I've just come back from a maker of crop sprayers who sells through farm dealers. He wants a battery-powered multirotor crop spraying drone in the 10-litre class, for small, wet or steep fields that a tractor can't enter. He plans 300 a year.

What he needs:
- It carries 10 litres of spray (10 kg). Without liquid but with its battery it weighs no more than 20 kg, so that two people can lift it.
- It flies 0.16 hours on a charge, drawing about 3.7 kW in loaded hover. Total lift is at least 1.5 times the take-off weight.
- His dealers already stock and charge the battery: 44.4 V, 16 Ah, 163 x 224 x 88 mm, 4.2 kg. It must be quick to change.
- It sprays a 4 m swath from 1.5 to 3 m above the crop, at up to 3.5 bar. It takes standard flat-fan tips with a 15 mm flange, and mustn't drip once spraying stops.
- It packs by hand, without tools, into a van space 1.5 m long, 0.8 m wide and 0.7 m high.
- Any spraying gear that reaches out to the side will touch crops. It must give way and be set back by hand.
- It survives a landing at three times its weight, even on one side.
- It lives among herbicide, liquid fertiliser and dust, and is hosed down daily.
- Dealers must be able to exchange a damaged arm or the tank with hand tools.

The customer's trade is sprayer building: small machined and moulded parts, assembled by hand. His moulds for hollow parts can't hold metal inserts.

The designer's answer:

**What the limits mean in newtons**

At the limits the drone takes off at 20 + 10 = 30 kg, or 294 N. A lift of 1.5 times that is 441 N. A landing at three times the weight is 883 N, and on one side two legs take it all. I expect 15.6 kg dry and size hover at 67 N a rotor, which lifts 27.3 kg.

**Four rotors, not six**

Six rotors with the same disc area would need 622 mm propellers. With the same tip gap their motors would stand 850 mm from the centre, and there would be two more motors, controllers and folding joints. Four 762 mm propellers need only 700 mm. Their neighbours are 990 mm apart, so the tips clear by 228 mm. The price is that a four-rotor drone can't stay up after a motor fails. So the flight controller holds it below 6 m and 5 m/s, inside a set boundary, and stops the other rotors within 0.3 s when one fails. Before they stop they may add 4 m/s. At 9 m/s it covers 13 m in the 1.4 s until it hits the ground, and slides perhaps 8 m at a friction of 0.5; with 3 m for the satellite receiver's error that makes 24 m. The boundary lies at least 30 m from people, and 60 m where the ground falls towards them by up to 15 degrees: there it flies 16 m, lands at 12 m/s along the slope and slides 35 m, which makes 54 m with the receiver's error. On steeper ground nobody may be downhill of it, since from 27 degrees such a slide doesn't end. Wet grass may give less friction; at 0.45 the 15 degree slope already needs over 60 m. Friction has to be measured and the distances reset before release, and the buyer asked whether his fields allow them.

**Turning the propellers**

Each rotor needs 2.3 N m at 3,400 rpm in loaded hover. That is 819 W at the shaft, or 3.3 kW for four, which fits 3.7 kW from the battery. A direct-drive outrunner of 120 rpm/V gives 0.08 N m an ampere: 3 N m continuously at 38 A, and 4.8 N m at the controller's 60 A limit. At 44.4 V it should reach 4,580 rpm and 120 N, which takes about 4.2 N m. A gearbox would allow a smaller motor, but it wears and is one more thing to seal.

Two sealed 6901 bearings carry the shaft. A retainer clamps their inner rings and a spacer against the shaft's shoulder, and takes the thrust. The structure is rated for 145 N a rotor.

**Blades that fold**

A blade pulls an estimated 3.6 kN at 5,000 rpm. Beside its 17 mm sleeve the root leaves about 200 mm², so the mean stress is 18 MPa, and about 52 MPa at the edge of the eye. Moist glass-filled nylon stands about 100 in a short pull; bending by the lift, heat and fatigue have still to be worked out, then proved by a spin test. The 7075 sleeve turns on a steel bush between two 7075 plates, so the pivot screw is held at both ends. At 1,200 blades of each hand a year, moulds are justified.

**Arms that go round the hub**

With rigid arms the drone would be 1.1 m wide even with its blades folded. Arms that unplug would open a 60 A connector to spray residue at every move. I fold them sideways through 138 degrees about an upright 6 mm pin, with slack leads inside.

The arms are 35 x 32 mm carbon tubes. At the hub's outer clamp, 145 N on a 512 mm lever gives 74 N m and 59 MPa.

At the fold it is 145 N x 0.35 m = 51 N m. The closed faces are 43 mm high, so pin and lock together must hold 51 / 0.0215 = 2.4 kN. A hand knob with a cone draws the faces shut with perhaps 1.2 kN; the pin takes the rest. A sprung index pin is the second lock, and also holds the arm folded.

**A hub that works as a box**

Two 2 mm plates of 6061 stand 50 mm apart. Carbon laminate would be lighter, but aluminium is laser-cut with its slots and needs no sealed edges. Each arm lies in two clamps 84 mm apart, which push on the plates with about 1.0 and 0.9 kN. Bonded webs between the clamps carry that shear.

**Tank and battery between the legs**

An 88 mm battery on top of the hub would bring the height to about 0.7 m, with nothing to spare. I strap it to a plate on the tank's deck instead, under the hub.

The tank is rotationally moulded polyethylene: 300 a year doesn't repay a blow mould. It holds 14.8 litres to the brim, which leaves room for foam and sloshing. Since the mould can't hold inserts, fourteen are set hot in blind pockets. Shrinkage scatters by about 1%, so the battery plate, pump and flow meter have slots, and the side brackets can slide on their tubes.

**Legs**

Four 20 x 18 mm aluminium legs lean out 15 degrees to two skids. On one skid each leg takes 441 N, 110 mm outboard of its socket's mouth: 48 N m and 179 MPa, against about 240 at yield. At the peg holes by the upper brace it is 31 N m and about 162 MPa. The tubes are sawn and drilled. Moulded tee halves join them, 8,400 a year from three moulds. Pegs in the main tees enter both tubes, so that the tank's weight doesn't hang on friction.

**Booms, not nozzles under the motors**

Nozzles under the motors would span only 990 mm. Two booms put four nozzles 506 and 1,120 mm from the centre. Four size 015 tips pass about 2.4 l/min at 3 bar, which empties 10 litres in about four minutes. The bought pump gives 5 l/min open and 3.5 bar.

Each boom turns on an acetal disc, and two nested disc springs press the joint together with 1,340 N. At a friction of 0.2 the disc holds 1,340 x 0.2 x 0.0097 = 2.6 N m and the washer under the bolt's head about 1.3, so the boom swings back at about 4 N on its tip. Flats on its tongue stop it at both ends.

In each nozzle an 8 N spring presses a diaphragm on its seat. The liquid acts on about 140 mm² round that seat, so it opens near 0.6 bar and shuts when the pump stops.

**Making the rest**

Fold halves, pods, clamps and sockets are milled from 6061 and anodised; a few hundred to a few thousand a year don't justify die-casting tools. Motor bases and bells are turned, then milled. Canopy and belly pan are thermoformed ASA with drafted walls.

**Leads, hoses and water**

The main plug on the left rear leg is the isolator. It is rated 180 A continuously, against 83 A in hover. Two twisted 8.5 mm leads run to the distribution board between the hub plates, and each arm has its own socket there. The controllers limit the motors' current, but not a short in an arm's leads. Left to the battery's own protection, that could start a fire, so each arm outlet has a 60 A fuse, soldered under the board. It carries the 21 A of hover, but has no reserve at the controller's limit of 60 A. It must be shown to hold that in a warm hub, since blowing in flight drops the drone. A silicone-covered lead of 3.3 mm² takes about 200,000 A²s to reach 200 degrees, which is 1.5 s at 360 A; the fuse must blow there within 1 s. A weak short of little more than 60 A can last longer, so the leads' heat has to be tested with one.

Each pod houses its controller on a thermal pad. The motor base is its lid, sealed with gasket, and the pod drains through its floor. Strip, collars, foam, grommet and glands close the hub, and the pan has drains. Liquid runs through strainer, flow meter and pump in 12 mm hose, then in 8 mm hose to the nozzles.

**Assembly and service**

The hub is built upward from its lower plate, with the inner arms laid in before the upper plate closes. Belly pan and legs follow. The tank, already fitted with pump and battery plate, slides in from the front and hangs on four M6 screws. Booms, outer arms and motors come next, and the blades last, after the rotation check.

To exchange an outer arm, the dealer pulls the main plug, takes off canopy and tray, unplugs the leads, undoes the knob, screws out the index pin, takes off a clip and draws the fold pin. Replacing only its tube means drilling out two rivets. If the arm's leads have shorted, its fuse has blown too, and has to be unsoldered from under the power board. For the tank he first takes off the battery, the hoses, the plugs of pump, flow meter and radar, and the cross tube, since the pump wouldn't pass over that tube.

**Check against the brief**

The model that follows doesn't yet have booms that also swing forward, nor arm fuses that a dealer can exchange. Both hold up its release, and so does the fold lock until it has passed its proof loads. The arm fuses must first hold 60 A in a warm hub and clear a short on a full battery, and the leads stand a weak one; the rotor stop must be shown to act within 0.3 s, the blades must pass their spin test, and the friction on wet grass must be measured.

- Payload, 10 kg: the tank's 14.8 litres hold it; carrying it waits for the thrust test and the fold's proof load.
- Dry mass, 20 kg: met on paper. The estimate is 15.6 kg; a tally of the detailed pieces comes to 17.7. To be weighed.
- Flight time, 0.16 h at 3.7 kW: to be tested. It uses 592 of 710 Wh. At the tallied mass the drone takes off at 27.7 kg and needs about 3.8 kW. At a full 30 kg, hover would take about 4.3 kW and the time would fall to 0.14 h, so the mass allowance can't be spent.
- Lift, 1.5 times: 480 / 294 = 1.63 by calculation at the mass limit; thrust to be tested.
- Battery: met. Its 224 mm fit the 225 mm between the end stops; it comes out without tools once the plug is pulled and two straps are opened.
- Swath, 4 m: to be tested. The nozzles are unevenly spaced, 1,013 mm across the middle and 613 mm outside. The outer ones lie beyond the rotor discs, which end at 876 mm, so drift must be measured too; if it is too great, they must move inward.
- Pressure and dripping: to be tested; the pump must still give 3.5 bar at the 2.6 l/min that the tips then pass. Tips: met, with a 15.2 mm seat for the 15 mm flange.
- Packed size: met, about 1.28 x 0.71 x 0.61 m with the booms folded back, against 1.5 x 0.8 x 0.7. No tools are needed.
- Giving way: met by calculation for a strike from the front. Missed for a strike from behind, which meets the boom's stop. That stop must become a sprung notch that lets the boom swing forward too; its holding force has to be worked out, because in a strike from the front it adds to the 4 N at the tip. Swung right forward, the boom socket's lug would also graze the bracket that holds the tank, so it needs another place.
- Landing: the legs hold by calculation; their sockets, the tees, skids and tank inserts need a drop test.
- Spray, dust and rinsing: to be tested, together with the controllers' temperature.
- Dealer repair: met for outer arm and tank, but missed where a short has blown the arm's fuse, since that is soldered. It must become a fuse that screws on and is reached from above. Drawing an inner arm out of its loosened clamps is to be tested.

The fold lock has the least reserve. It needs a proof load at 51 N m, with the knob tightened only by hand. Since an arm that gives way drops the drone, the joint must also stand 1.5 x 51 = 77 N m without letting go; if it doesn't, it needs taller faces, which add mass.

design.py (build123d, millimetres) builds the pieces and their assembly, and ends with product, the parts list, where each made piece names the folder of its shop programs. Its other words: bodies: what moves as one, the first standing still; joins: how the copies of a body hold; joints: a tree, each at 0 in the pose drawn; stops: copies that meet at the end of a range; springs: their two ends; cables: drawn only; order: each copy with the way it comes from, and how far; show: about six seconds of the product at work; carries: the load of its use; yearly: how many are made in a year; spec: the ratings, loads, sizes and flows of such a product; drives: what moves each axis; tools: tool points with their payload; balances: it walks, flies, swims or balances. Part 1 of 4:

FILE: design.py
"""Four-rotor crop spraying drone, 10 litre class. x to its right, y forward, z up."""

import functools
import math
from collections import namedtuple

from build123d import *


# ---------------------------------------------------------------- layout
ARM_Z = 507
ARM_ANGLES = (45, 135, 225, 315)  # rotors 1 to 4: right front, left front, left rear, right rear
FOLD_R, MOTOR_R = 350, 700
ARM_TUBE, ARM_BORE = 35, 32
INNER_ARM, OUTER_ARM = 250, 260
VOLTS = 44.4
PROP_ANGLES = (-25, 0, 0, -65)  # of each propeller against its arm
MAIN_WIRE, ARM_WIRE, PHASE_WIRE, SIGNAL_WIRE, PUMP_WIRE, SENSOR_WIRE, THIN_WIRE, SUCTION = 8.5, 4, 4, 2.5, 4.5, 3.5, 1.8, 12

# ---------------------------------------------------------------- threads, ISO metric coarse
PITCH = {3: 0.5, 4: 0.7, 5: 0.8, 6: 1.0}
CORE = {3: 2.5, 4: 3.3, 5: 4.2, 6: 5.0}
CLEAR = {3: 3.4, 4: 4.5, 5: 5.5, 6: 6.6}
LEAD_IN, SMALL_EDGE, HEAD_ROOM, SLIP, SNUG, RUBBER_GRIP = 0.4, 0.3, 8, 0.03, 0.04, 0.5
DRAFT, CORE_DRAFT = 1.5, 0.6

# ---------------------------------------------------------------- hub
HUB_GAP, PLATE_T = 50, 2
PLATE_W, PLATE_R = 328, 54
LOWER_TOP, UPPER_BOTTOM = ARM_Z - HUB_GAP / 2, ARM_Z + HUB_GAP / 2
HUB_BOTTOM, HUB_TOP = LOWER_TOP - PLATE_T, UPPER_BOTTOM + PLATE_T
HUB_OPENING, LOWER_OPENING = 150, 90
SIDE_WINDOW, ARM_WINDOW, WINDOW_R = (102, 148, 51), (114, 160, 28), 6  # lightening: from, to, and half the inner edge or the width
LEAD_HOLE_AT, LEAD_HOLE, LEAD_PITCH = (-112, 0), 30, 10  # on the left, far from the compass
GLANDS_AT, GLAND_HOLE = [(122, 26), (-132, -38), (-132, -62)], 12.5  # radar, flow meter, pump
LEG_TOP = 130  # x and y of a leg's axis under the hub
CLAMP_RS = (100, LEG_TOP * math.sqrt(2))  # the outer clamp shares its bolts with the leg socket
CLAMP_W, CLAMP_T, CLAMP_SPAN, CLAMP_GAP = 54, 9, 45, 1
WEB_LENGTH, WEB_TAB, WEB_PLAY, WEB_SHORT = 54, 40, 0.2, 0.4  # short of the gap, so that the bolts draw the clamps and not the webs
WEB_HOLE = 24
NUT_BAR = (10, 6)
POST_R, POST_SPREAD, POST_W, POST_BACK = 157, 55, 8, 4.5
POST_THREAD, POST_DRILL, SHELL_SCREW_Z, POST_NOTCH = 7, 9, 12, (17, 10, 2.6)  # notch for the seal: slot's length and width, depth
PILLAR_D, PILLAR_H = 6, 15
TRAY, TRAY_T, TRAY_R = (186, 106), 2, 8
TRAY_PILLARS = [(i * 85, j * 45) for i in (1, -1) for j in (1, -1)]
TRAY_TOP = HUB_TOP + PILLAR_H + TRAY_T
POWER_AF, POWER_T, POWER_TURN = 118, 2, -90
POWER_HOLES = [(i * 53, j * 18) for i in (1, -1) for j in (1, -1)]
POWER_TOP = LOWER_TOP + PILLAR_H + POWER_T
BOARD_HOLE, MAIN_LEAD_HOLE, XT60_HOLE = 3.2, 5.8, 2.7
XT60, XT60_NOSE, XT60_PINS = (17, 15.6, 8.2), 7, (2, 7.2)  # body along, across, high; pins from its back, and apart
POWER_PADS = {"battery+": (-11, -44), "battery-": (11, -44), "module": (0, 48), "pump": (0, -14), "throttle": (0, 14)}
ARM_HEADER = (26, 14)  # along the arm and beside it
ARM_FUSE, ARM_FUSE_R = (11, 5, 4), 30  # under the board, in line with each arm
CONTROLLER, POWER_MODULE, RADIO = (50, 76, 18), (36, 56, 14), (32, 56, 14)
MODULE_X = 58

# ---------------------------------------------------------------- shells
SHELL_W, SHELL_R, SHELL_DRAFT, SHELL_WALL = 340, 60, 4, 1.5
SEAM = 0.5  # each shell ends so far from the arms' plane
CANOPY_H, CROWN_R, SHOULDER_R = 100, 600, 24
PAN_H, PAN_EDGE_R = 36, 10
PUCK_TILT, PUCK_FLAT, PUCK_D, PUCK_H, PUCK_HOLE = 11, 1.5, 76, 10, 8
PUCK_PAD, PUCK_PEG, PUCK_PEG_Y = (72, 20, 1), 4, 23  # adhesive foam, and the peg that sets the compass's heading
NOTCH_D, COLLAR_SHANK, COLLAR_D, COLLAR_H, COLLAR_IN, COLLAR_BORE = 42, 42.6, 49, 7, 10, 34
COLLAR_R = (SHELL_W / 2 - SHELL_R) * math.sqrt(2) + SHELL_R
SOCKET_WINDOW_PLAY, SHELL_WASHER, SHELL_WASHER_SQUEEZE = 1.5, (7, 3.2, 1), 0.2
AERIAL_Y, AERIAL_DROP, AERIAL_STUD, AERIAL_D, AERIAL_LENGTH, AERIAL_LEAN = 102, 18, 5, 8, 115, 11
SEAL_WEB, SEAL_LIP, SEAL_H = 1.25, 1, 7  # white H-section strip in the seam
LEG_SEAL_W, LEG_SEAL_T, PAN_DRAIN, PAN_DRAIN_Y = 8, 10, 3, 125  # foam in a gap of 7.5

# ---------------------------------------------------------------- arm fold
Socket = namedtuple("Socket", "tube outside length depth lug reach screw_r screws rivet", defaults=[0])  # screws and rivet: from the mouth
FOLD_SOCKET = Socket(ARM_TUBE, 41, 42, 42, 16, 28, 23, (10,), 24)
FORK_SOCKET = FOLD_SOCKET._replace(length=45)
RIVET_HOLE, RIVET_HEAD, RIVET_LENGTH, RIVET_SEAT = 4.1, (8, 1.3), 8, (8.5, 0.5)  # a blind rivet opposite each slit clocks the tube and keeps it in
LUG_ROOT_R, SLIT_W, SAW_D, SLIT_PAST, SLIT_RUN, SOCKET_PLAY = 6.5, 1.5, 50, 2, 16, 0.06
FOLD_HEAD, FOLD_H, FOLD_BACK, FOLD_CORNER_R = 14, 43, 24, 6
FOLD_PIVOT, KNUCKLE_R, KNUCKLE_H, KNUCKLE_PLAY = 27, 7, 22, 0.1
KNUCKLE_ROOT_R, KNUCKLE_ROOM = 4.2, 11
FOLD_ANGLE, FOLD_PIN, FOLD_WAY = 138, 6, 28
PIN_PLAY, PIN_HEAD, PIN_GROOVE, PIN_END, PIN_GRIP = 0.04, (10, 1.5), (5, 0.75), 1.5, FOLD_H + 0.15
LOCK_X, EAR_T, EAR_W, EAR_TIP, EAR_R, EAR_PLAY, EAR_SLOT = -8, 6, 30, -18, 8, 0.05, 6.6
LOCK_SEAT, LOCK_THROAT, LOCK_CONE, LOCK_DRAW = 16, 10.5, 30, 0.1  # the seat lies LOCK_DRAW outboard of the screw, so the cone draws the faces shut
LOCK_TURNS, LOCK_SCREW = 7, 30
KNOB_D, KNOB_H, KNOB_NOSE, KNOB_COLLAR, KNOB_EDGE, KNOB_THREAD, KNOB_POCKET = 30, 11, 4, 5.5, 1.5, 11, 11
LOCK_FACE = FOLD_BACK + EAR_T - KNOB_NOSE + 1.5 * LOCK_DRAW  # of the knob's nose, as it bears on the two lips of the ear
CATCH_R, CATCH_ANGLE, CATCH_HOLE, CATCH_LIFT = 11, 230, 4.2, 5  # about the pin; it enters one hole spread and another folded
CATCH_THREAD, CATCH_PIN, CATCH_HEX, CATCH_KNOB = (8, 0.75, 10), 4, (10, 4), (14, 8)  # mini indexing plunger
SECTOR_R, SECTOR_Z, SECTOR_END, FORK_DEPTH = 15.5, 5, 12, 16

# ---------------------------------------------------------------- motor, heights from the arm's axis
POD_D, POD_SEAT, POD_WALL, POD_BOTTOM, POD_TOP, POD_FLOOR = 104, 101, 2, -16, 20, 2
POD_SCREW_R, POD_BOSS, POD_CORNER_R, POD_REBATE, POD_LEDGE = 46.5, 9, 4.5, 2, 3
NECK_END, NECK_W, NECK_H, NECK_WAY, NECK_ROOT_R = 72, 42, 23, 19, 10
POD_SOCKET = Socket(ARM_TUBE, 41, 48, 44, 16, 28, 23, (8, 20), 26)
POD_LUG, POD_KEEL, POD_DRAIN, POD_DRAIN_AT = 28, 21, 2, (0, -44)
LEAD_BUSH = (24, 2, 26, 10.5)  # flange across and thick, shank, bore; slit, so that it goes on behind the plugs
LAMP_D, LAMP_HEAD, LAMP_BODY = 8, 11, 9
ESC_W, ESC_CORNER, ESC_T, ESC_SCREW_R = 94, 36, 1.6, 37
BRIDGE_Y, BRIDGE_PITCH = 14.5, 22  # the row of the three half bridges
GAP_PAD, GAP_PAD_Y, GAP_PAD_R, GAP_PAD_SEAT = (66, 16, 4), 12.5, 4.5, 0.5
ESC_Z = POD_BOTTOM + POD_FLOOR + POD_LEDGE
ESC_TOP = ESC_Z + ESC_T
ESC_PADS = {"battery": (-12, -22), "throttle": (38.5, 9), "lamp": (-38.5, 9)}
UPRIGHT_XT60, UPRIGHT_XT60_HOLE, ANGLED_PLUG = (15.5, *XT60[1:]), 4.5, (10, *XT60[1:])
PHASE_Y, PHASE_PITCH, PHASE_PIN = 31, 7.5, 4
PHASES = [(k * PHASE_PITCH, PHASE_Y) for k in (-1, 0, 1)]
PHASE_HOLE, PHASE_SLEEVE = 5.5, (7, 1, 3, 4)  # sleeve: flange across and thick, shank, bore
BASE_TOP, BASE_WEB, BASE_RECESS, BASE_PLAY = 24, 2, 85, 0.1
RIM_GAP = 0.2  # the base seats on the pod's screw bosses alone; liquid gasket fills this gap over the pod's rim
PHASE_PLUG = ((BASE_TOP - BASE_WEB - PHASE_SLEEVE[1] - ESC_TOP) / 2, 23, XT60[2])  # each half; they mate as the motor is set on the pod
END_CAP, END_CAP_WALL, END_CAP_PRESS, CAP_BOSS_D, CAP_BOSS_Z = (28, 7), 1.5, 0.25, 32, 14  # walls the bearings off from the controller
TOWER_D, TOWER_TOP, TOWER_FOOT, STATOR_SEAT, STATOR_SCREW_R = 32, 44, 48, 30, 20
BEARING, BEARING_RING, BEARING_SHOULDER, BEARING_PRESS = (12, 24, 6), 15.8, 21, 0.01  # 6901 2RS
BEARING_ZS = (BASE_TOP - BASE_WEB, TOWER_TOP - BEARING[2])
STATOR_D, STATOR_Z, STATOR_H, STATOR_YOKE, STATOR_WEB, TEETH = 96, 32, 12, (66, 73), 4, 36
TOOTH_W, TOOTH_TIP, COIL, COIL_R = 3, (1.5, 6.4), (8, 5.8, 19), 41.5
MAGNETS, MAGNET, AIR_GAP, MAGNET_TOP, GLUE_LINE = 42, (2, 6, 14), 0.5, 45, 0.05
BELL_D, BELL_BORE, BELL_STEP, BELL_BOTTOM, BELL_WEB, BELL_EDGE = 106, 104, 101, 25, 2, 2
BELL_HUB, BELL_TOP, BELL_WINDOWS, BELL_WINDOW_RS, BELL_SPOKE, BELL_WINDOW_R = 40, 57, 6, (23, 45), 7, 4.5
FLANGE_D, FLANGE_Z, FLANGE_T, FLANGE_SCREW_R = 34, 47, 6, 13
SHAFT_SHOULDER, PILOT_D, PILOT_TOP, SHAFT_THREAD, SHAFT_DRILL = 15, 10, 60, 10, 13
JOURNAL_PLAY, SPACER_COLLAR = 0.02, (BEARING_SHOULDER - 0.5, 2)  # the shaft slides into the inner rings, and the retainer clamps them on the spacer
SPACER_H = BEARING_ZS[1] - BEARING_ZS[0] - BEARING[2]
RETAINER_D, RETAINER_T, RETAINER_SPIGOT, RETAINER_DRAW = SHAFT_SHOULDER, 3, (BEARING[0] - 0.1, 1), 0.5
SHAFT_END = BEARING_ZS[0] + RETAINER_SPIGOT[1] + RETAINER_DRAW

# ---------------------------------------------------------------- propeller, 30 x 9 inch
PROP_R, BLADE_PIVOT = 381, 32
YOKE_W, YOKE_MIDDLE, YOKE_ROOT_R, SEAT_T, TOP_PLATE_T = 24, 38, 8, 5, 3
BUSH_D, BUSH_BORE, BUSH_PLAY = 8, 5.1, 0.1
# A blade pulls 3.6 kN at 5000 rpm and 1.7 kN in hover: 52 and 25 MPa at the edge of its eye
ROOT_W, ROOT_T, ROOT_FLAT, BLADE_LAND, BLADE_PULL = 50, 6, 36, 0.8, 3600
EYE_BOSS, EYE_H, EYE_D, EYE_GROOVE = 22, 10, 17, (16, 2)  # the sleeve in the boss; its groove across and wide
BLADE_WASHER, WAVE_GAP = (EYE_BOSS, 8.2, 0.5), 0.9  # the wave washer is DIN 137 A, 0.5 thick
BUSH_H = EYE_H + 2 * BLADE_WASHER[2] + WAVE_GAP
SEAT_TOP = BELL_TOP + SEAT_T
BLADE_Z = SEAT_TOP + BLADE_WASHER[2] + EYE_H / 2
BLADE_ROWS = [  # from the pivot: station, chord, leading edge, twist, rise, height above and below the chord
    *((x, ROOT_W, ROOT_W / 2, 0, 0, high, high) for x, high in ((-27, 4.2), (-8, 4.2), (8, 4.2), (22, 3.4), (ROOT_FLAT, 2.4))),
    (54, 51, 24.5, 8, 0.5, 2.9, 1.4), (74, 55, 24, 16, 2, 3.4, 0.9), (98, 62, 25, 16, 3, 3.7, 0.5), (130, 66, 26, 13, 4, 3.6, 0.3),
    (170, 61, 24, 10.5, 5.5, 3.3, 0.2), (215, 52, 21, 8.5, 7, 2.8, 0.2), (260, 43, 17, 7, 9, 2.3, 0.2), (300, 34, 13, 6.5, 11, 1.8, 0.2),
    (325, 27, 9, 6, 12.5, 1.5, 0.2), (340, 20, 5, 5.5, 13.5, 1.1, 0.2), (PROP_R - BLADE_PIVOT, 11, 0, 5.5, 14, 0.7, 0.2)]
BLADE_STATIONS = (0, 0.05, 0.17, 0.36, 0.62, 0.85, 1)
AEROFOIL, ROOT_FORM = (0, 0.45, 0.83, 1, 0.76, 0.34, 0), (0, 0.42, 0.8, 1, 1, 0.75, 0)
BLADE_SWING = 180 - math.degrees(math.atan2(FLANGE_SCREW_R, BLADE_PIVOT) + math.asin((ROOT_W + BUSH_D - BUSH_PLAY) / 2 / math.hypot(FLANGE_SCREW_R, BLADE_PIVOT)))

# ---------------------------------------------------------------- landing gear
LEAN, LEG_TUBE, BRACE_TUBE, TUBE_WALL = 15, 20, 16, 1
LEG_LENGTH, SKID_LENGTH, SLEEVE_D, SLEEVE_LENGTH, SLEEVE_EDGE = 458, 544, 42, 110, 4
SKID_Z, UPPER_BRACE_Z, LOWER_BRACE_Z = SLEEVE_D / 2, 287, 130
SIN, COS = math.sin(math.radians(LEAN)), math.cos(math.radians(LEAN))
LEG_SEAT = (HUB_BOTTOM - SKID_Z) / COS - LEG_TUBE / 2 - LEG_LENGTH  # of the leg's top, along it from the hub
LEG_FLANGE, LEG_FLANGE_D, LEG_EAR_D = 10, 32, 12
LEG_BARREL, LEG_FLATS, LEG_MOUTH, LEG_BOLT, LEG_HOLE, LEG_PLAY = 27, 24, 52, 38, 4.2, 0.1
BRACE_LENGTH, CROSS_LENGTH = 2 * LEG_TOP - LEG_TUBE, 431
Tee = namedtuple("Tee", "run branch length reach")
MAIN_TEE, BRACE_TEE, CROSS_TEE = Tee(LEG_TUBE, LEG_TUBE, 56, 52), Tee(LEG_TUBE, BRACE_TUBE, 46, 44), Tee(BRACE_TUBE, BRACE_TUBE, 46, 42)
TEE_WALL, TEE_EAR, TEE_BOSSES, TEE_BOSS_H, TEE_FLOOR = 3, 7, (11, 9), 10, 4
TEE_SCREW, TEE_PILOT, TEE_POCKET = 3.5, 2.8, 7.8
TEE_PEG, BRANCH_PEG_AT = (4, 2), 22  # the main tees' pegs enter cross holes of both tubes, so far from the branch tube's end
PLUG_HEAD, PLUG_SHANK, PLUG_GRIP = 3, 12, 0.6
BRACKET_T, BRACKET_RING, BRACKET_REACH, BRACKET_OFFSET, BRACKET_WEB, BRACKET_EAR = 14, 26, 32.5, 24, 6, 5
BRACKET_LUG, BRACKET_SCREW, BRACKET_ROOT_R = (12, 22), 17, 3.2
TANK_BRACKET_Y, PLUG_BRACKET_Z = 55, 400
RADAR_RING, RADAR_CLAMP_T, RADAR_FOOT, RADAR_DROP, RADAR_LUG, RADAR_CLAMP_SCREW, RADAR_HOLES = 22, 10, (46, 4), 12, 20, 15, 18
RADAR, RADOME = (54, 54, 18), (48, 24)
CABLE_TIE, TIES_AT = (13, 4.4, 3.6, 1.2), (128, 281)  # reach and radius of its loop, wide, thick; down the leg
LEAD_PLUG, LEAD_SOCKET = (10, 24), (8, 1, 6)  # sealed M8 plugs of pump, flow meter and radar
MAIN_PLUG = (30, 30, 16)  # each half: along, across, high; its holder is one block with it

# ---------------------------------------------------------------- tank
TANK_WALL, TANK_DRAFT, TANK_SLOPE = 3, 3, 35
TANK_WIDEST, TANK_DECK, TANK_SHOULDER, TANK_PAD, TANK_SUMP = 278, 340, 372, 218, 168
INSERT_FLANGE = 1.5
BRACE_X = LEG_TOP + (HUB_BOTTOM - UPPER_BRACE_Z) * SIN / COS
TANK_HALF = BRACE_X + (UPPER_BRACE_Z - TANK_WIDEST) * math.tan(math.radians(TANK_DRAFT)) - (BRACKET_REACH + INSERT_FLANGE) / math.cos(math.radians(TANK_DRAFT))
TANK_PLAN = [(75, -225), (TANK_HALF, -155), (TANK_HALF, 180), (65, 258)]  # right half
TANK_CORNER_R, TANK_BELLY_R, TANK_EDGE_R, TANK_BEND_R = 95, 30, 10, 30
TANK_KEEL = [(-300, TANK_PAD), (-65, TANK_PAD), (5, TANK_SUMP), (100, TANK_SUMP), (300, 195)]
SHOULDER_X, SHOULDER_YS, SHOULDER_DRAFT, SHOULDER_RS = 94, (-122, 150), 25, (34, 14, 10)  # radii: plan, top, root
FILLER_Y, FILLER_D, FILLER_PITCH, FILLER_H, FILLER_MOUTH = 196, 70, 3, 25, 56  # filler
FILLER_HOLE, FILLER_FLANGE, FILLER_THREAD, THREAD_LEAD_IN = 64, (80, 4), 15, 2
CAP_D, CAP_WALL, CAP_SKIRT, CAP_RELIEF, CAP_EDGE, VENT_D = 78, 3, 16, (70.6, 5), 1.5, 12
GASKET_T, GASKET_SQUEEZE = 2, 0.35
FILLER_GASKET = (FILLER_D - 1, FILLER_MOUTH - 2, GASKET_T)
OUTLET_Y, OUTLET_HOLE, OUTLET_FLANGE, OUTLET_H, OUTLET_EDGE, OUTLET_THREAD = 60, 22, 34, 8, 2, (16, 1.5)
OUTLET_SEAL, OUTLET_SQUEEZE = (21, OUTLET_THREAD[0], 2), 0.4
WELD_SPIGOT, WELD_PLAY = 4, 0.1  # of the spin-welded fittings
INSERTS, MELT_ROOM = {4: (5.6, 10, 10), 6: (8, 13, 13)}, 1  # heat-set in blind pockets, so that the wall stays whole: pocket, flange, length
# The tank's shrinkage scatters by 1%, so what is screwed to it has slots that point to the middle of their pattern
DECK_SLOT, PAD_SLOT = (8.5, 5.5), (6, CLEAR[4])  # long, wide: in the battery plate, and in the feet of pump and flow meter
BATTERY, BATTERY_EDGE = (163, 224, 88), 5
BATTERY_PLATE, BATTERY_PLATE_T, BATTERY_PLATE_R = (170, 264), 2, 14
BATTERY_SCREWS = [(i * 60, j * 122) for i in (1, -1) for j in (1, -1)]
BATTERY_SLOTS, BATTERY_SLOT = (7, 28), (52, 14)
STRAP_Y, STRAP_W, STRAP_T = 42, 25, 1.2
BUFFER, BUFFER_FLOOR, GRIP, GRIP_X = (19, 10), 2, (12, 200, 1), 70  # rubber end stops and grip strips
BATTERY_SEAT = TANK_DECK + INSERT_FLANGE + BATTERY_PLATE_T
BATTERY_Z = BATTERY_SEAT + GRIP[2]
PUMP_Y, PUMP_DROP, PUMP_D, PUMP_FOOT = -180, 32, 50, (76, 56, 3)
PUMP_HEAD, PUMP_MOTOR, PUMP_DRIVER = (-62, -22), (-22, 30), (30, 61)  # along the shaft
PUMP_SCREWS = [(i * 32, PUMP_Y + y) for i in (1, -1) for y in (14, 54)]
PUMP_TIES = 20  # radius of the screws that hold head and driver on the motor
METER_AT, METER = (68, -122), (30, 36, 30)
METER_SCREWS = [(METER_AT[0] + i * 13, METER_AT[1] + i * 24) for i in (1, -1)]
HANGER_Z = TANK_PAD - INSERT_FLANGE
PUMP_PORTS, METER_PORT, ELBOW_SPIGOT, ELBOW_DROP = (38, 38), 34, 26, 11
SWIVEL_D, SWIVEL_ZS = 12, (-4, -18)
HOSE_TEE_X, HOSE_TEE_Y, HOSE_TEE_ARM = -58, -24, 20

# ---------------------------------------------------------------- boom, from the upper brace's axis
BOOM_RISE, BOOM_TUBE, BOOM_PIVOT, BOOM_FOLD = 2.5, 20, 34, 90
BOOM_SOCKET, BOOM_SHOULDER = Socket(BOOM_TUBE, 26, 42, 38, 14, 21, 16, (10,)), 18
TONGUE_W, TONGUE_T, TONGUE_PLAY, PIVOT_HOLE, DISC_T = 30, 9, 0.1, 6.2, 1
DISC_SPRING, WASHER_T = (12.5, 6.2, 0.7, 0.1), 1.6  # outside, inside, thick, rise; two are nested
BOOM_RING, BOOM_WALL_TOP, BOOM_LUG, BOOM_SCREWS = 28, 5, (14, 23), (17.5, 8)
INNER_BOOM, OUTER_BOOM = 360, 550
COUPLING, COUPLING_RING, COUPLING_WEB = (24, 44), (34, 10), (16, 4)
BOOM_START = BOOM_PIVOT + BOOM_SHOULDER + BOOM_SOCKET.length - BOOM_SOCKET.depth
COUPLING_X = BOOM_START + INNER_BOOM + COUPLING_WEB[1] / 2
NOZZLE_XS = (325, 939)

# ---------------------------------------------------------------- nozzle, heights from the boom's axis
SADDLE_W, SADDLE_WALL, SADDLE_SCREW, SADDLE_BOSS, SADDLE_BOSS_H, STRAP_BOSS_H, SADDLE_PILOT = 22, 3, 16, 7, 9, 6.5, 2.3
STEM_D, STEM_BORE, STEM_END, BULKHEAD = 19, 11.5, -98, (-56.5, -59)
HOSE_Z, HOSE_D, HOSE_BORE, PUSH_IN = -30, 8, 5, (14, 24, 17)  # push-in connector: across, long, grip
PORT_D, PORT_END, PORT_CORE, PORT_THREAD, PORT_DRILL, FITTING_THREAD = 16, 26, 8.8, (10, 1, 9), (9, 11), 7  # M10 x 1
VALVE_Z, VALVE_D, VALVE_PITCH, VALVE_BORE, VALVE_FLOOR, VALVE_END = -62, 24, 1.5, 18, 8, 21
VALVE_COLLAR, VALVE_THREAD, VALVE_HEAD, VALVE_NOSE, VALVE_VENT = (30, 13), 9.5, (30, 7), (22, 4.5), 2
VALVE_SEAT, VALVE_PORT, VALVE_FEED = 8, 4, 3
STOPPER_Z, STOPPER_H = -14, 6
DIAPHRAGM_D, DIAPHRAGM_T, DIAPHRAGM_SQUEEZE = 22, 1, 0.2
PLUNGER, PLUNGER_FACE, PLUNGER_STEM, VALVE_LIFT = (VALVE_BORE - 0.2, 6.5), (13, 1.5), 6, 1.5
SPRING_D, SPRING_WIRE, SPRING_FITTED, SPRING_FREE, SPRING_COILS = 8, 0.7, 9, 15, 4
BAYONET_PIN, BAYONET_R, BAYONET_Z, BAYONET_PLAY = 4.5, 12.5, 7, 0.2  # for a standard quarter-turn cap
CAP_MOUTH, NOZZLE_WALL, NOZZLE_RIBS, NOZZLE_RIB, NOZZLE_GRIP = 14, 2, 8, 2.5, 33
TIP_FLANGE, TIP_NOSE, TIP_FLATS, TIP_PLAY = (15, 2.5), (11, 12), 8, 0.2  # standard flat-fan tip
STRAINER, STRAINER_FLANGE = (9.5, 38), (15, 2)  # standard tip strainer
TIP_SEAL, TIP_SEAL_SQUEEZE = (STEM_D, 7, 2), 0.35


# ================================================================ features that many pieces share
X, Y, Z = Vector(1, 0, 0), Vector(0, 1, 0), Vector(0, 0, 1)
ON_BASE = (Align.CENTER, Align.CENTER, Align.MIN)


def tan(degrees):
    return math.tan(math.radians(degrees))


def circle_of(r, count, start=0):
    return [(r * math.cos(a), r * math.sin(a)) for k in range(count) for a in [math.radians(start + 360 * k / count)]]


def boss(d, at, along, length, draft=0, mode=Mode.ADD):
    """A round boss from a point along a direction; with draft it narrows that way."""
    with Locations(Plane(at, z_dir=along)):
        if draft:
            Cone(d / 2, d / 2 - length * tan(draft), length, align=ON_BASE, mode=mode)
        else:
            Cylinder(d / 2, length, align=ON_BASE, mode=mode)


def hole(d, at, along, depth, draft=0):
    boss(d, at, along, depth, draft, Mode.SUBTRACT)


def tapped(d, at, along, thread, drilled=0):
    hole(d, at, along, thread)
    if drilled:
        hole(CORE[d], at, along, drilled)


def lead_in(d, at, along, size=LEAD_IN):
    hole(d + 2 * size, at, along, size + 0.1, 45)


def block(xs, ys, zs, mode=Mode.ADD):
    with Locations(tuple(sum(span) / 2 for span in (xs, ys, zs))):
        Box(*(abs(span[1] - span[0]) for span in (xs, ys, zs)), mode=mode)


def outline(points, plane=Plane.XY):
    """A sketch of one polygon, facing along its plane's normal."""
    turn = sum(a[0] * b[1] - a[1] * b[0] for a, b in zip(points, [*points[1:], points[0]]))
    with BuildSketch(plane) as sketch:
        Polygon(*(points if turn > 0 else points[::-1]), align=None)
    return sketch.sketch


def half_section(points):
    """(radius, z) points, to be revolved about Z."""
    return outline(points, Plane.XZ)


def near(shapes, *points):
    return [min(shapes, key=lambda shape: shape.distance_to(Vector(*point))) for point in points]


def on_circle(vertices, r, centre=(0, 0)):
    return [v for v in vertices if abs(math.hypot(v.X - centre[0], v.Y - centre[1]) - r) < 1e-3]


def ring(outside, inside, height):
    """A tube, washer or gasket that stands on z = 0."""
    with BuildPart() as part:
        boss(outside, (0, 0, 0), Z, height)
        if inside:
            hole(inside, (0, 0, 0), Z, height)
    return part.part


def belt_shape(big, small, reach):
    """A circle about the origin and a smaller one on the X axis, with their tangents."""
    c = (big - small) / reach
    s = math.sqrt(1 - c * c)
    with BuildSketch() as sketch:
        Circle(big)
        with Locations((reach, 0)):
            Circle(small)
        Polygon((big * c, -big * s), (reach + small * c, -small * s), (reach + small * c, small * s), (big * c, big * s), align=None)
    return sketch.sketch


def hexagon(across_flats, z=0):
    with BuildSketch(Plane.XY.offset(z)) as sketch:
        RegularPolygon(across_flats / 2, 6, major_radius=False)
    return sketch.sketch


def screw_slots(points, size):
    """A slot at each (x, y) point, pointing to the middle of them all."""
    mid_x, mid_y = (sum(values) / len(points) for values in zip(*points))
    with BuildSketch() as sketch:
        for x, y in points:
            with Locations((x, y)):
                SlotOverall(*size, rotation=math.degrees(math.atan2(y - mid_y, x - mid_x)))
    return sketch.sketch


def socket_section(s):
    with BuildSketch() as sketch:
        Circle(s.outside / 2)
        Rectangle(s.reach, s.lug, align=(Align.MIN, Align.CENTER))
        fillet([v for v in on_circle(sketch.vertices(), s.outside / 2) if v.X > 0 and abs(v.Y) > 1], LUG_ROOT_R)
    return sketch.sketch


def saw_centre(s):
    """Where the slitting saw stops: toward the lug, and along the socket from its root."""
    return s.tube / 2 - SLIT_PAST + SAW_D / 2, s.length - SLIT_RUN


def tube_socket(root, s):
    """A slit socket that grips a tube. root: its z points to the mouth, its x to the lug; the screws go in along its -y."""
    at = root.from_local_coords
    extrude(root * socket_section(s), s.length, root.z_dir)
    hole(s.tube + SOCKET_PLAY, at((0, 0, s.length)), -root.z_dir, s.depth)
    lead_in(s.tube + SOCKET_PLAY, at((0, 0, s.length)), -root.z_dir)
    out, along = saw_centre(s)
    with BuildSketch(Plane(at((out, 0, along)), root.z_dir, root.y_dir), mode=Mode.PRIVATE) as slit:
        Circle(SAW_D / 2)
        Rectangle(SAW_D, SAW_D, align=(Align.MIN, Align.CENTER))
    extrude(slit.sketch, SLIT_W / 2, both=True, mode=Mode.SUBTRACT)
    for back in s.screws:
        middle = at((s.screw_r, 0, s.length - back))
        hole(HEAD_ROOM, middle + root.y_dir * s.lug / 2, root.y_dir, s.outside / 2)
        hole(CLEAR[4], middle, root.y_dir, s.lug)
        tapped(4, middle, -root.y_dir, s.lug)
    if s.rivet:
        seat = socket_rivet(root, s).position
        hole(RIVET_SEAT[0], seat, -root.x_dir, 2 * RIVET_SEAT[1])
        hole(RIVET_HOLE, seat, root.x_dir, s.outside / 2)


def socket_rivet(root, s):
    return Plane(root.from_local_coords((RIVET_SEAT[1] - s.outside / 2, 0, s.length - s.rivet)), z_dir=-root.x_dir).location


def socket_screws(root, s):
    return [Plane(root.from_local_coords((s.screw_r, s.lug / 2, s.length - back)), z_dir=root.y_dir).location for back in s.screws]


# ================================================================ hub
POSTS = [Rot(0, 0, angle) * Pos(POST_R, side, 0) for angle, side in ((0, 0), (180, 0), (90, POST_SPREAD), (90, -POST_SPREAD), (270, POST_SPREAD), (270, -POST_SPREAD))]
WEBS = [Rot(0, 0, angle) * Pos(sum(CLAMP_RS) / 2, side * CLAMP_SPAN / 2) for angle in ARM_ANGLES for side in (1, -1)]
POST_FACE = SHELL_W / 2 - SHELL_WALL - POST_R


def clamp_bolts(r):
    return [(Rot(0, 0, angle) * Pos(r, side * CLAMP_SPAN / 2)).position for angle in ARM_ANGLES for side in (1, -1)]


def on_hub(board_point):
    return tuple(Vector(board_point).rotate(Axis.Z, POWER_TURN))[:2]


def hub_windows():
    (inner, outer, half), (start, end, wide) = SIDE_WINDOW, ARM_WINDOW
    with BuildSketch() as sketch:
        with PolarLocations(0, 4):
            add(outline([(inner, -half), (outer, inner - outer - half), (outer, outer - inner + half), (inner, half)]))
        with PolarLocations((start + end) / 2, 4, ARM_ANGLES[0]):
            Rectangle(end - start, wide)
        fillet(sketch.vertices(), WINDOW_R)
    return sketch.sketch


def hub_plate(pillars, opening):
    with BuildSketch() as sketch:
        RectangleRounded(PLATE_W, PLATE_W, PLATE_R)
        Circle(opening / 2, mode=Mode.SUBTRACT)
        add(hub_windows(), mode=Mode.SUBTRACT)
        with Locations(*clamp_bolts(CLAMP_RS[0]), *clamp_bolts(CLAMP_RS[1])):
            Circle(CLEAR[4] / 2, mode=Mode.SUBTRACT)
        with Locations(*(post.position for post in POSTS), *pillars):
            Circle(CLEAR[3] / 2, mode=Mode.SUBTRACT)
        with Locations(*WEBS):
            Rectangle(WEB_TAB + WEB_PLAY, PLATE_T + WEB_PLAY, mode=Mode.SUBTRACT)
    return sketch.sketch


POWER_PILLARS, LOCATING_SCREWS = [on_hub(at) for at in POWER_HOLES], circle_of(CLAMP_RS[0], 4, ARM_ANGLES[0])


def make_lower_plate():
    with BuildPart() as part:
        extrude(hub_plate(POWER_PILLARS, LOWER_OPENING), PLATE_T)
    return part.part


def make_upper_plate():
    with BuildPart() as part:
        extrude(hub_plate(TRAY_PILLARS, HUB_OPENING), PLATE_T)
        for at in LOCATING_SCREWS:
            hole(CLEAR[4], at, Z, PLATE_T)
    return part.part


def make_shear_web():
    """Stands between an arm's two clamps, so that the plates carry the rotor's moment as a box. Its tabs are bonded in both plates with the clamps drawn tight."""
    with BuildPart() as part:
        with BuildSketch():
            Rectangle(WEB_LENGTH, HUB_GAP - WEB_SHORT)
            Rectangle(WEB_TAB, HUB_GAP + 2 * PLATE_T)
            Circle(WEB_HOLE / 2, mode=Mode.SUBTRACT)
        extrude(amount=PLATE_T)
    return part.part


def make_nut_bar():
    """Bonded under the lower plate, so that an arm is freed from above alone."""
    with BuildPart() as part:
        Box(CLAMP_W, *NUT_BAR)
        for side in (1, -1):
            tapped(4, (side * CLAMP_SPAN / 2, 0, -NUT_BAR[1] / 2), Z, NUT_BAR[1])
    return part.part


def make_tray():
    with BuildPart() as part:
        with BuildSketch():
            RectangleRounded(*TRAY, TRAY_R)
            with Locations(*TRAY_PILLARS):
                Circle(CLEAR[3] / 2, mode=Mode.SUBTRACT)
        extrude(amount=TRAY_T)
    return part.part


def make_arm_clamp():
    """One half of a tube clamp; the tube lies along Z, the half on the +y side. A screw in its crown enters the tube, clocks it and keeps it in."""
    with BuildPart() as part:
        block((-CLAMP_W / 2, CLAMP_W / 2), (CLAMP_GAP / 2, HUB_GAP / 2), (-CLAMP_T / 2, CLAMP_T / 2))
        hole(ARM_TUBE, (0, 0, -CLAMP_T / 2), Z, CLAMP_T)
        for side in (1, -1):
            hole(CLEAR[4], (side * CLAMP_SPAN / 2, 0, 0), Y, HUB_GAP / 2)
        tapped(4, (0, 0, 0), Y, HUB_GAP / 2)
    return part.part


def shell_screw(side):
    """Where a shell's screw enters the post, on the canopy's (1) or the pan's (-1) side, and the way out."""
    return Vector(POST_FACE - SHELL_SCREW_Z * tan(SHELL_DRAFT), 0, side * SHELL_SCREW_Z), Vector(1, 0, side * tan(SHELL_DRAFT)).normalized()


def make_shell_post():
    """Spaces the plates; canopy and pan lie on its two leaning faces."""
    half, end = HUB_GAP / 2, POST_FACE - HUB_GAP / 2 * tan(SHELL_DRAFT)
    with BuildPart() as part:
        extrude(outline([(-POST_BACK, -half), (end, -half), (POST_FACE, 0), (end, half), (-POST_BACK, half)], Plane.XZ), POST_W / 2, both=True)
        length, wide, deep = POST_NOTCH
        with BuildSketch(Plane.XZ):
            with Locations((POST_FACE - deep + wide / 2, 0)):
                SlotOverall(length, wide, rotation=90)
        extrude(amount=POST_W, both=True, mode=Mode.SUBTRACT)
        for side in (1, -1):
            tapped(3, (0, 0, side * half), -side * Z, POST_THREAD, POST_DRILL)
            at, out = shell_screw(side)
            tapped(3, at + out, -out, POST_FACE + POST_BACK + 2)
    return part.part


def make_pillar():
    with BuildPart() as part:
        boss(PILLAR_D, (0, 0, 0), Z, PILLAR_H)
        chamfer(part.edges().filter_by(GeomType.CIRCLE), SMALL_EDGE)
        tapped(3, (0, 0, 0), Z, PILLAR_H)
    return part.part


def make_power_board():
    with BuildPart() as part:
        with BuildSketch():
            RegularPolygon(POWER_AF / 2, 8, major_radius=False, rotation=22.5)
            with Locations(*POWER_HOLES):
                Circle(BOARD_HOLE / 2, mode=Mode.SUBTRACT)
            with Locations(POWER_PADS["battery+"], POWER_PADS["battery-"]):
                Circle(MAIN_LEAD_HOLE / 2, mode=Mode.SUBTRACT)
            with PolarLocations(POWER_AF / 2 - XT60[0] + XT60_PINS[0], 4, ARM_ANGLES[0]):
                with GridLocations(0, XT60_PINS[1], 1, 2):
                    Circle(XT60_HOLE / 2, mode=Mode.SUBTRACT)
        extrude(amount=POWER_T)
    return part.part


# ================================================================ shells, about the plane of the arms
PUCK_UP = Vector(0, -math.sin(math.radians(PUCK_TILT)), math.cos(math.radians(PUCK_TILT)))
PUCK_SEAT = Plane(Z * (CANOPY_H - CROWN_R) + PUCK_UP * (CROWN_R - PUCK_FLAT), X, PUCK_UP)
AERIAL_SEAT = Plane((SHELL_W / 2 - AERIAL_DROP * tan(SHELL_DRAFT), AERIAL_Y, -AERIAL_DROP), Y, (1, 0, -tan(SHELL_DRAFT)))


def shell_plan(inset, z=0):
    """The shells' outline at height z above or below the seam, less inset."""
    inset += abs(z) * tan(SHELL_DRAFT)
    with BuildSketch(Plane.XY.offset(z)) as sketch:
        RectangleRounded(SHELL_W - 2 * inset, SHELL_W - 2 * inset, SHELL_R - inset)
    return sketch.sketch


def shell_wall(outer, inner, start, end):
    """What lies between two insets of the shells' wall, from one height to another."""
    with BuildPart() as part:
        for inset, mode in ((outer, Mode.ADD), (inner, Mode.SUBTRACT)):
            extrude(shell_plan(inset, start), end - start, taper=SHELL_DRAFT, mode=mode)
    return part.part


@functools.cache
def canopy_body(inset):
    with BuildPart() as part:
        extrude(shell_plan(inset), CANOPY_H, taper=SHELL_DRAFT)
        with Locations((0, 0, CANOPY_H - CROWN_R)):
            Sphere(CROWN_R - inset, rotation=(0, 90, 0), mode=Mode.INTERSECT)
        fillet(part.faces().filter_by(GeomType.SPHERE).edges(), SHOULDER_R - inset)
        split(bisect_by=PUCK_SEAT.offset(-inset), keep=Keep.BOTTOM)
    return part.part


@functools.cache
def pan_body(inset):
    with BuildPart() as part:
        extrude(shell_plan(inset), -(PAN_H - inset), taper=SHELL_DRAFT)
        fillet(part.edges().group_by(Axis.Z)[0], PAN_EDGE_R - inset)
    return part.part


def shell_holes(side):
    """(diameter, start, direction, depth) of the arms' notches and the round holes in the canopy (1) or the pan (-1)."""
    arms = [Vector(1, 0, 0).rotate(Axis.Z, angle) for angle in ARM_ANGLES]
    at, out = shell_screw(side)
    screws = [post * Plane(at, z_dir=out).location for post in POSTS]
    if side > 0:
        own = [(size, PUCK_SEAT.from_local_coords((0, y, 1)), -PUCK_UP, 4) for size, y in ((PUCK_HOLE, 0), (PUCK_PEG + 0.1, PUCK_PEG_Y))]
    else:
        own = [(CLEAR[6], AERIAL_SEAT.origin + AERIAL_SEAT.z_dir, -AERIAL_SEAT.z_dir, 4), *((PAN_DRAIN, (0, end * PAN_DRAIN_Y, -PAN_H - 1), Z, 4) for end in (1, -1))]
    return [(NOTCH_D, way * (COLLAR_R + 1), -way, 10) for way in arms] + [(CLEAR[3], s.position + s.z_axis.direction * 2, -s.z_axis.direction, 4) for s in screws] + own


def make_canopy():
    with BuildPart() as part:
        add(canopy_body(0))
        add(canopy_body(SHELL_WALL), mode=Mode.SUBTRACT)
        split(bisect_by=Plane.XY.offset(SEAM))
        for drilled in shell_holes(1):
            hole(*drilled)
    return part.part


def leg_flange(grown=0):
    """The leg socket's outline on the lower plate, its ears along X."""
    middle, ear, reach = LEG_FLANGE_D / 2 + grown, LEG_EAR_D / 2 + grown, CLAMP_SPAN / 2
    c = (middle - ear) / reach
    s = math.sqrt(1 - c * c)
    quarter = [(middle * c, middle * s), (reach + ear * c, ear * s)]
    with BuildSketch() as sketch:
        Circle(middle)
        with Locations((reach, 0), (-reach, 0)):
            Circle(ear)
        Polygon(*[(x, -y) for x, y in quarter], *quarter[::-1], *[(-x, y) for x, y in quarter], *[(-x, -y) for x, y in quarter[::-1]], align=None)
    return sketch.sketch


def make_belly_pan():
    with BuildPart() as part:
        add(pan_body(0))
        add(pan_body(SHELL_WALL), mode=Mode.SUBTRACT)
        split(bisect_by=Plane.XY.offset(-SEAM), keep=Keep.BOTTOM)
        for drilled in shell_holes(-1):
            hole(*drilled)
        for angle in ARM_ANGLES:
            extrude(Rot(0, 0, angle) * Pos(CLAMP_RS[1], 0, -PAN_H) * Rot(0, 0, 90) * leg_flange(SOCKET_WINDOW_PLAY), PAN_EDGE_R, Z, mode=Mode.SUBTRACT)
        hole(LEAD_HOLE, (*LEAD_HOLE_AT, -PAN_H), Z, PAN_EDGE_R)
        for at in GLANDS_AT:
            hole(GLAND_HOLE, (*at, -PAN_H), Z, PAN_EDGE_R)
    return part.part


def make_leg_seal():
    """Closed-cell foam between pan and lower plate, round a leg socket."""
    with BuildPart() as part:
        extrude(leg_flange(LEG_SEAL_W), LEG_SEAL_T)
        extrude(leg_flange(), LEG_SEAL_T, mode=Mode.SUBTRACT)
    return part.part


def make_receiver_pad():
    with BuildPart() as part:
        add(ring(*PUCK_PAD))
        hole(PUCK_PEG, (0, PUCK_PEG_Y, 0), Z, PUCK_PAD[2])
    return part.part


def make_arm_collar():
    """Closes the shells' notch round the arm; the flange lies outside, on +z."""
    bore, shank, flange = COLLAR_BORE / 2, COLLAR_SHANK / 2, COLLAR_D / 2
    with BuildPart() as part:
        revolve(half_section([(bore, -COLLAR_IN), (shank, -COLLAR_IN), (shank, 0), (flange, 0), (flange, COLLAR_H / 2), (shank, COLLAR_H), (bore, COLLAR_H)]))
    return part.part


# ================================================================ arm fold, about the middle of its closed faces; +x outward
FORK_ROOT, KNUCKLE_ROOT = Plane((-FOLD_HEAD, 0, 0), Y, -X), Plane((FOLD_HEAD, 0, 0), Y, X)
INNER_ARM_START = FOLD_R - FOLD_HEAD - FORK_SOCKET.length + FORK_SOCKET.depth - INNER_ARM
OUTER_ARM_START = FOLD_R + FOLD_HEAD + FOLD_SOCKET.length - FOLD_SOCKET.depth
FOLD_STOP_Y = FOLD_PIVOT + FOLD_HEAD * tan(90 - FOLD_ANGLE / 2)


def fold_plan(side):
    """A head from above, inner (-1) or outer (1), with its knuckle; its slanted face is the folded stop."""
    back, tip = side * FOLD_HEAD, EAR_TIP
    lock = [(0, -FOLD_BACK - EAR_PLAY), (tip, -FOLD_BACK - EAR_PLAY), (tip, -FOLD_BACK - EAR_T), (back, -FOLD_BACK - EAR_T)] if side > 0 else [(0, -FOLD_BACK),
        (back, -FOLD_BACK)]
    with BuildSketch() as sketch:
        add(outline([(back, FOLD_STOP_Y), (0, FOLD_PIVOT), *lock]))
        with Locations((0, FOLD_PIVOT)):
            Circle(KNUCKLE_R)
        fillet(near(sketch.vertices(), (0, FOLD_PIVOT - KNUCKLE_R), (side * KNUCKLE_R, FOLD_PIVOT + 2)), KNUCKLE_ROOT_R)
        fillet(near(sketch.vertices(), (0, -FOLD_BACK)), KNUCKLE_ROOT_R + 0.3 * (side < 0))
    return sketch.sketch


def fold_section(ear):
    """A head along the arm: rounded on the lock's side."""
    with BuildSketch(Plane.YZ) as sketch:
        with Locations((-FOLD_BACK, 0)):
            Rectangle(FOLD_BACK + FOLD_PIVOT + 2 * KNUCKLE_R, FOLD_H, align=(Align.MIN, Align.CENTER))
        fillet(sketch.vertices().group_by(Axis.X)[0], FOLD_CORNER_R)
        if ear:
            with Locations((-FOLD_BACK, 0)):
                Rectangle(2 * EAR_T, EAR_W)
    return sketch.sketch


def round_pin(r, angle):
    return Vector(0, FOLD_PIVOT) + Vector(r, 0).rotate(Axis.Z, angle)


CATCH_AT, CATCH_HOLES = round_pin(CATCH_R, CATCH_ANGLE), [round_pin(CATCH_R, CATCH_ANGLE - turned) for turned in (0, FOLD_ANGLE)]


def catch_sector():
    """The plate on the knuckle's eye that has the catch's two holes."""
    with BuildSketch(Plane.XY.offset(SECTOR_Z)) as sketch:
        with Locations((0, FOLD_PIVOT)):
            Circle(SECTOR_R)
        add(outline([(-SECTOR_R, SECTOR_END), (FOLD_HEAD, SECTOR_END), (FOLD_HEAD, 2 * FOLD_PIVOT), (-SECTOR_R, 2 * FOLD_PIVOT)]), mode=Mode.INTERSECT)
    return sketch.sketch


def pin_hole(height):
    hole(FOLD_PIN, (0, FOLD_PIVOT, -height / 2), Z, height)
    lead_in(FOLD_PIN, (0, FOLD_PIVOT, height / 2), -Z)


def make_fold_fork():
    with BuildPart() as part:
        extrude(fold_plan(-1), FOLD_H / 2, both=True)
        extrude(fold_section(False), 2 * FOLD_HEAD, both=True, mode=Mode.INTERSECT)
        tube_socket(FORK_ROOT, FORK_SOCKET)
        block((-FORK_DEPTH, KNUCKLE_ROOM), (0, 2 * FOLD_PIVOT), (-KNUCKLE_H / 2, KNUCKLE_H / 2), Mode.SUBTRACT)
        hole(FOLD_WAY, (FOLD_HEAD, 0, 0), -X, 3 * FOLD_HEAD)
        pin_hole(FOLD_H)
        tapped(CATCH_THREAD[0], CATCH_AT, Z, FOLD_H)
        tapped(6, (LOCK_X, -FOLD_BACK, 0), Y, FOLD_BACK)
    return part.part


def make_fold_knuckle():
    half = (KNUCKLE_H - KNUCKLE_PLAY) / 2
    with BuildPart() as part:
        extrude(fold_plan(1), FOLD_H / 2, both=True)
        extrude(fold_section(True), 2 * FOLD_HEAD, both=True, mode=Mode.INTERSECT)
        for side in (1, -1):
            hole(2 * KNUCKLE_ROOM, (0, FOLD_PIVOT, side * half), side * Z, FOLD_H)
        extrude(catch_sector(), half - SECTOR_Z)
        for at in CATCH_HOLES:
            hole(CATCH_HOLE, at, Z, half)
        fillet(part.edges().filter_by(Axis.Y).group_by(Axis.X)[0], EAR_R)
        with BuildSketch(Plane.XZ.offset(FOLD_BACK)):  # the ear's open slot
            with Locations((EAR_TIP, 0)):
                SlotCenterToCenter(2 * (LOCK_X - EAR_TIP), EAR_SLOT)
        extrude(amount=EAR_T, mode=Mode.SUBTRACT)
        hole(LOCK_SEAT, (LOCK_X + LOCK_DRAW, -FOLD_BACK - EAR_T, 0), Y, EAR_T, LOCK_CONE)
        hole(LOCK_THROAT, (LOCK_X + LOCK_DRAW, -FOLD_BACK - EAR_T, 0), Y, EAR_T + 1)
        tube_socket(KNUCKLE_ROOT, FOLD_SOCKET)
        hole(FOLD_WAY, (FOLD_HEAD, 0, 0), -X, 2 * FOLD_HEAD)
        pin_hole(2 * half)
    return part.part


PIN_LENGTH = PIN_GRIP + PIN_GROOVE[1] + PIN_END


def make_fold_pin():
    """Head on z = 0; the groove takes a DIN 6799 clip, size 5."""
    r, groove = (FOLD_PIN - PIN_PLAY) / 2, PIN_GROOVE[0] / 2
    with BuildPart() as part:
        revolve(half_section([(0, PIN_HEAD[1]), (PIN_HEAD[0] / 2, PIN_HEAD[1]), (PIN_HEAD[0] / 2, 0), (r, 0), (r, -PIN_GRIP), (groove, -PIN_GRIP),
                              (groove, -PIN_GRIP - PIN_GROOVE[1]),
                              (r, -PIN_GRIP - PIN_GROOVE[1]), (r, LEAD_IN - PIN_LENGTH), (r - LEAD_IN, -PIN_LENGTH), (0, -PIN_LENGTH)]))
    return part.part


KNOB_TIP = LOCK_SEAT - 2 * KNOB_NOSE * tan(LOCK_CONE)

def make_lock_knob():
    """A knurled nut on the fork's fixed screw, whose head keeps it; its cone, from z = 0, enters the ear's seat."""
    with BuildPart() as part:
        boss(KNOB_D, (0, 0, KNOB_COLLAR), Z, KNOB_H)
        chamfer(part.edges().filter_by(GeomType.CIRCLE), KNOB_EDGE)
        boss(LOCK_SEAT, (0, 0, KNOB_COLLAR), -Z, KNOB_COLLAR - KNOB_NOSE)
        boss(LOCK_SEAT, (0, 0, KNOB_NOSE), -Z, KNOB_NOSE, LOCK_CONE)
        tapped(6, (0, 0, 0), Z, KNOB_THREAD)
        hole(KNOB_POCKET, (0, 0, KNOB_THREAD), Z, KNOB_H)
    return part.part


# ================================================================ motor, about its axis at the arm's height; +x outward
POD_ROOT = Plane((-NECK_END, 0, 0), -Z, -X)
POD_SCREWS, ESC_SCREWS = circle_of(POD_SCREW_R, 4, 45), circle_of(ESC_SCREW_R, 4, 45)
STATOR_SCREWS, FLANGE_SCREWS = circle_of(STATOR_SCREW_R, 3, 60), circle_of(FLANGE_SCREW_R, 4)
BASE_SEAT, BASE_RIM, FLANGE_TOP = POD_TOP - POD_REBATE, POD_TOP + RIM_GAP, FLANGE_Z + FLANGE_T


def pod_room(wall, ledges, bottom, top):
    """The pod's inside between two heights, with the bosses for the motor's screws, or the longer ledges for the board."""
    with BuildPart() as part:
        with BuildSketch(Plane.XY.offset(bottom)):
            Circle(POD_D / 2 - wall)
            if ledges:
                with PolarLocations(POD_D / 2, 4, 45):
                    SlotCenterToCenter(POD_D - 2 * ESC_SCREW_R, POD_BOSS + 1, mode=Mode.SUBTRACT)
            else:
                with Locations(*POD_SCREWS):
                    Circle(POD_BOSS / 2, mode=Mode.SUBTRACT)
        extrude(amount=top - bottom)
        fillet([e for e in part.edges().filter_by(Axis.Z) if on_circle([e.center()], POD_D / 2 - wall) and abs(e.center().Y) > 1], POD_CORNER_R)
    return part.part


def gap_pad_plan(grown=0):
    with BuildSketch() as sketch:
        RectangleRounded(GAP_PAD[0] + 2 * grown, GAP_PAD[1] + 2 * grown, GAP_PAD_R + grown)
    return sketch.sketch


def make_motor_pod():
    """Grips the arm, houses and cools the speed controller and carries the motor; it breathes and drains through its floor."""
    with BuildPart() as part:
        with BuildSketch() as neck:
            with Locations(Rot(0, 0, 180)):
                Circle(POD_D / 2)
            Rectangle(NECK_END, NECK_W, align=(Align.MAX, Align.CENTER))
            fillet([v for v in on_circle(neck.vertices(), POD_D / 2) if v.X < 0 and abs(v.Y) > 1], NECK_ROOT_R)
        extrude(amount=NECK_H / 2, both=True)
        with Locations((0, 0, POD_BOTTOM)):
            Cylinder(POD_D / 2, POD_TOP - POD_BOTTOM, rotation=(0, 0, 180), align=ON_BASE)
        tube_socket(POD_ROOT, POD_SOCKET)
        block((POD_LUG - NECK_END - POD_SOCKET.length, -NECK_END), (-NECK_W, NECK_W), (-POD_SOCKET.reach, -POD_KEEL), Mode.SUBTRACT)
        add(pod_room(POD_WALL + 0.5, True, POD_BOTTOM + POD_FLOOR, ESC_Z), mode=Mode.SUBTRACT)
        add(pod_room(POD_WALL, False, ESC_Z, BASE_SEAT), mode=Mode.SUBTRACT)
        extrude(Pos(0, GAP_PAD_Y, POD_BOTTOM + POD_FLOOR) * gap_pad_plan(0.25), GAP_PAD_SEAT, -Z, mode=Mode.SUBTRACT)
        hole(POD_DRAIN, (*POD_DRAIN_AT, POD_BOTTOM), Z, POD_FLOOR)
        hole(POD_SEAT, (0, 0, BASE_SEAT), Z, POD_REBATE)
        lead_in(POD_SEAT, (0, 0, POD_TOP), -Z)
        hole(NECK_WAY, (0, 0, 0), -X, NECK_END + POD_SOCKET.length)
        hole(LAMP_D, (0, 0, 0), X, POD_D)
        for at in POD_SCREWS:
            hole(CLEAR[4], (*at, POD_BOTTOM), Z, POD_TOP - POD_BOTTOM)
        for at in ESC_SCREWS:
            tapped(3, (*at, POD_BOTTOM), Z, ESC_Z - POD_BOTTOM)
    return part.part


ESC_OUTLINE = [tuple(Vector(ESC_W / 2, side * (ESC_W / 2 - ESC_CORNER)).rotate(Axis.Z, angle))[:2] for angle in range(0, 360, 90) for side in (-1, 1)]


def make_speed_controller():
    with BuildPart() as part:
        with BuildSketch():
            add(outline(ESC_OUTLINE))
            with Locations(*ESC_SCREWS):
                Circle(BOARD_HOLE / 2, mode=Mode.SUBTRACT)
            with Locations(ESC_PADS["battery"]):
                with GridLocations(XT60_PINS[1], 0, 2, 1):
                    Circle(UPRIGHT_XT60_HOLE / 2, mode=Mode.SUBTRACT)
            with Locations(*PHASES):
                Circle(PHASE_PIN / 2, mode=Mode.SUBTRACT)
        extrude(amount=ESC_T)
    return part.part


def base_profiles():
    """Outside and inside of the motor base, from the top down, and from below."""
    tower, seat, way, spigot = (TOWER_D - SLIP) / 2, (BEARING[1] - BEARING_PRESS) / 2, BEARING_SHOULDER / 2, (POD_SEAT - BASE_PLAY) / 2
    low, high = BEARING_ZS
    top = [(tower - LEAD_IN, TOWER_TOP), (tower, TOWER_TOP - LEAD_IN), (tower, STATOR_SEAT), (TOWER_FOOT / 2, STATOR_SEAT), (TOWER_FOOT / 2, BASE_TOP),
           (POD_D / 2 - SMALL_EDGE, BASE_TOP), (POD_D / 2, BASE_TOP - SMALL_EDGE)]
    under = [(CAP_BOSS_D / 2, CAP_BOSS_Z), (CAP_BOSS_D / 2, BASE_SEAT), (spigot - LEAD_IN, BASE_SEAT), (spigot, BASE_SEAT + LEAD_IN), (spigot, BASE_RIM),
             (POD_D / 2 - SMALL_EDGE, BASE_RIM), (POD_D / 2, BASE_RIM + SMALL_EDGE)]
    upper_seat = [(seat + LEAD_IN, TOWER_TOP), (seat, TOWER_TOP - LEAD_IN), (seat, high), (way, high), (way, low + BEARING[2])]
    lower_seat = [(END_CAP[0] / 2 + LEAD_IN, CAP_BOSS_Z), (END_CAP[0] / 2, CAP_BOSS_Z + LEAD_IN), (END_CAP[0] / 2, low), (seat + LEAD_IN, low), (seat, low + LEAD_IN),
                  (seat, low + BEARING[2])]
    return top, under, upper_seat, lower_seat


def make_motor_base():
    """The pod's lid; its tower takes the stator and two sealed 6901 bearings, and is capped below. Liquid gasket seals its rim and the pod's screw holes"""
    top, under, upper_seat, lower_seat = base_profiles()
    with BuildPart() as part:
        revolve(half_section(top + under[::-1] + lower_seat + upper_seat[::-1]))
        add(Pos(0, 0, BASE_SEAT) * ring(BASE_RECESS, CAP_BOSS_D, BASE_TOP - BASE_WEB - BASE_SEAT), mode=Mode.SUBTRACT)
        for at in POD_SCREWS:
            tapped(4, (*at, BASE_SEAT), Z, BASE_TOP - BASE_SEAT)
        for at in STATOR_SCREWS:
            tapped(3, (*at, BASE_SEAT), Z, STATOR_SEAT - BASE_SEAT)
        for at in PHASES:
            hole(PHASE_HOLE, (*at, BASE_SEAT), Z, BASE_TOP - BASE_SEAT)
    return part.part
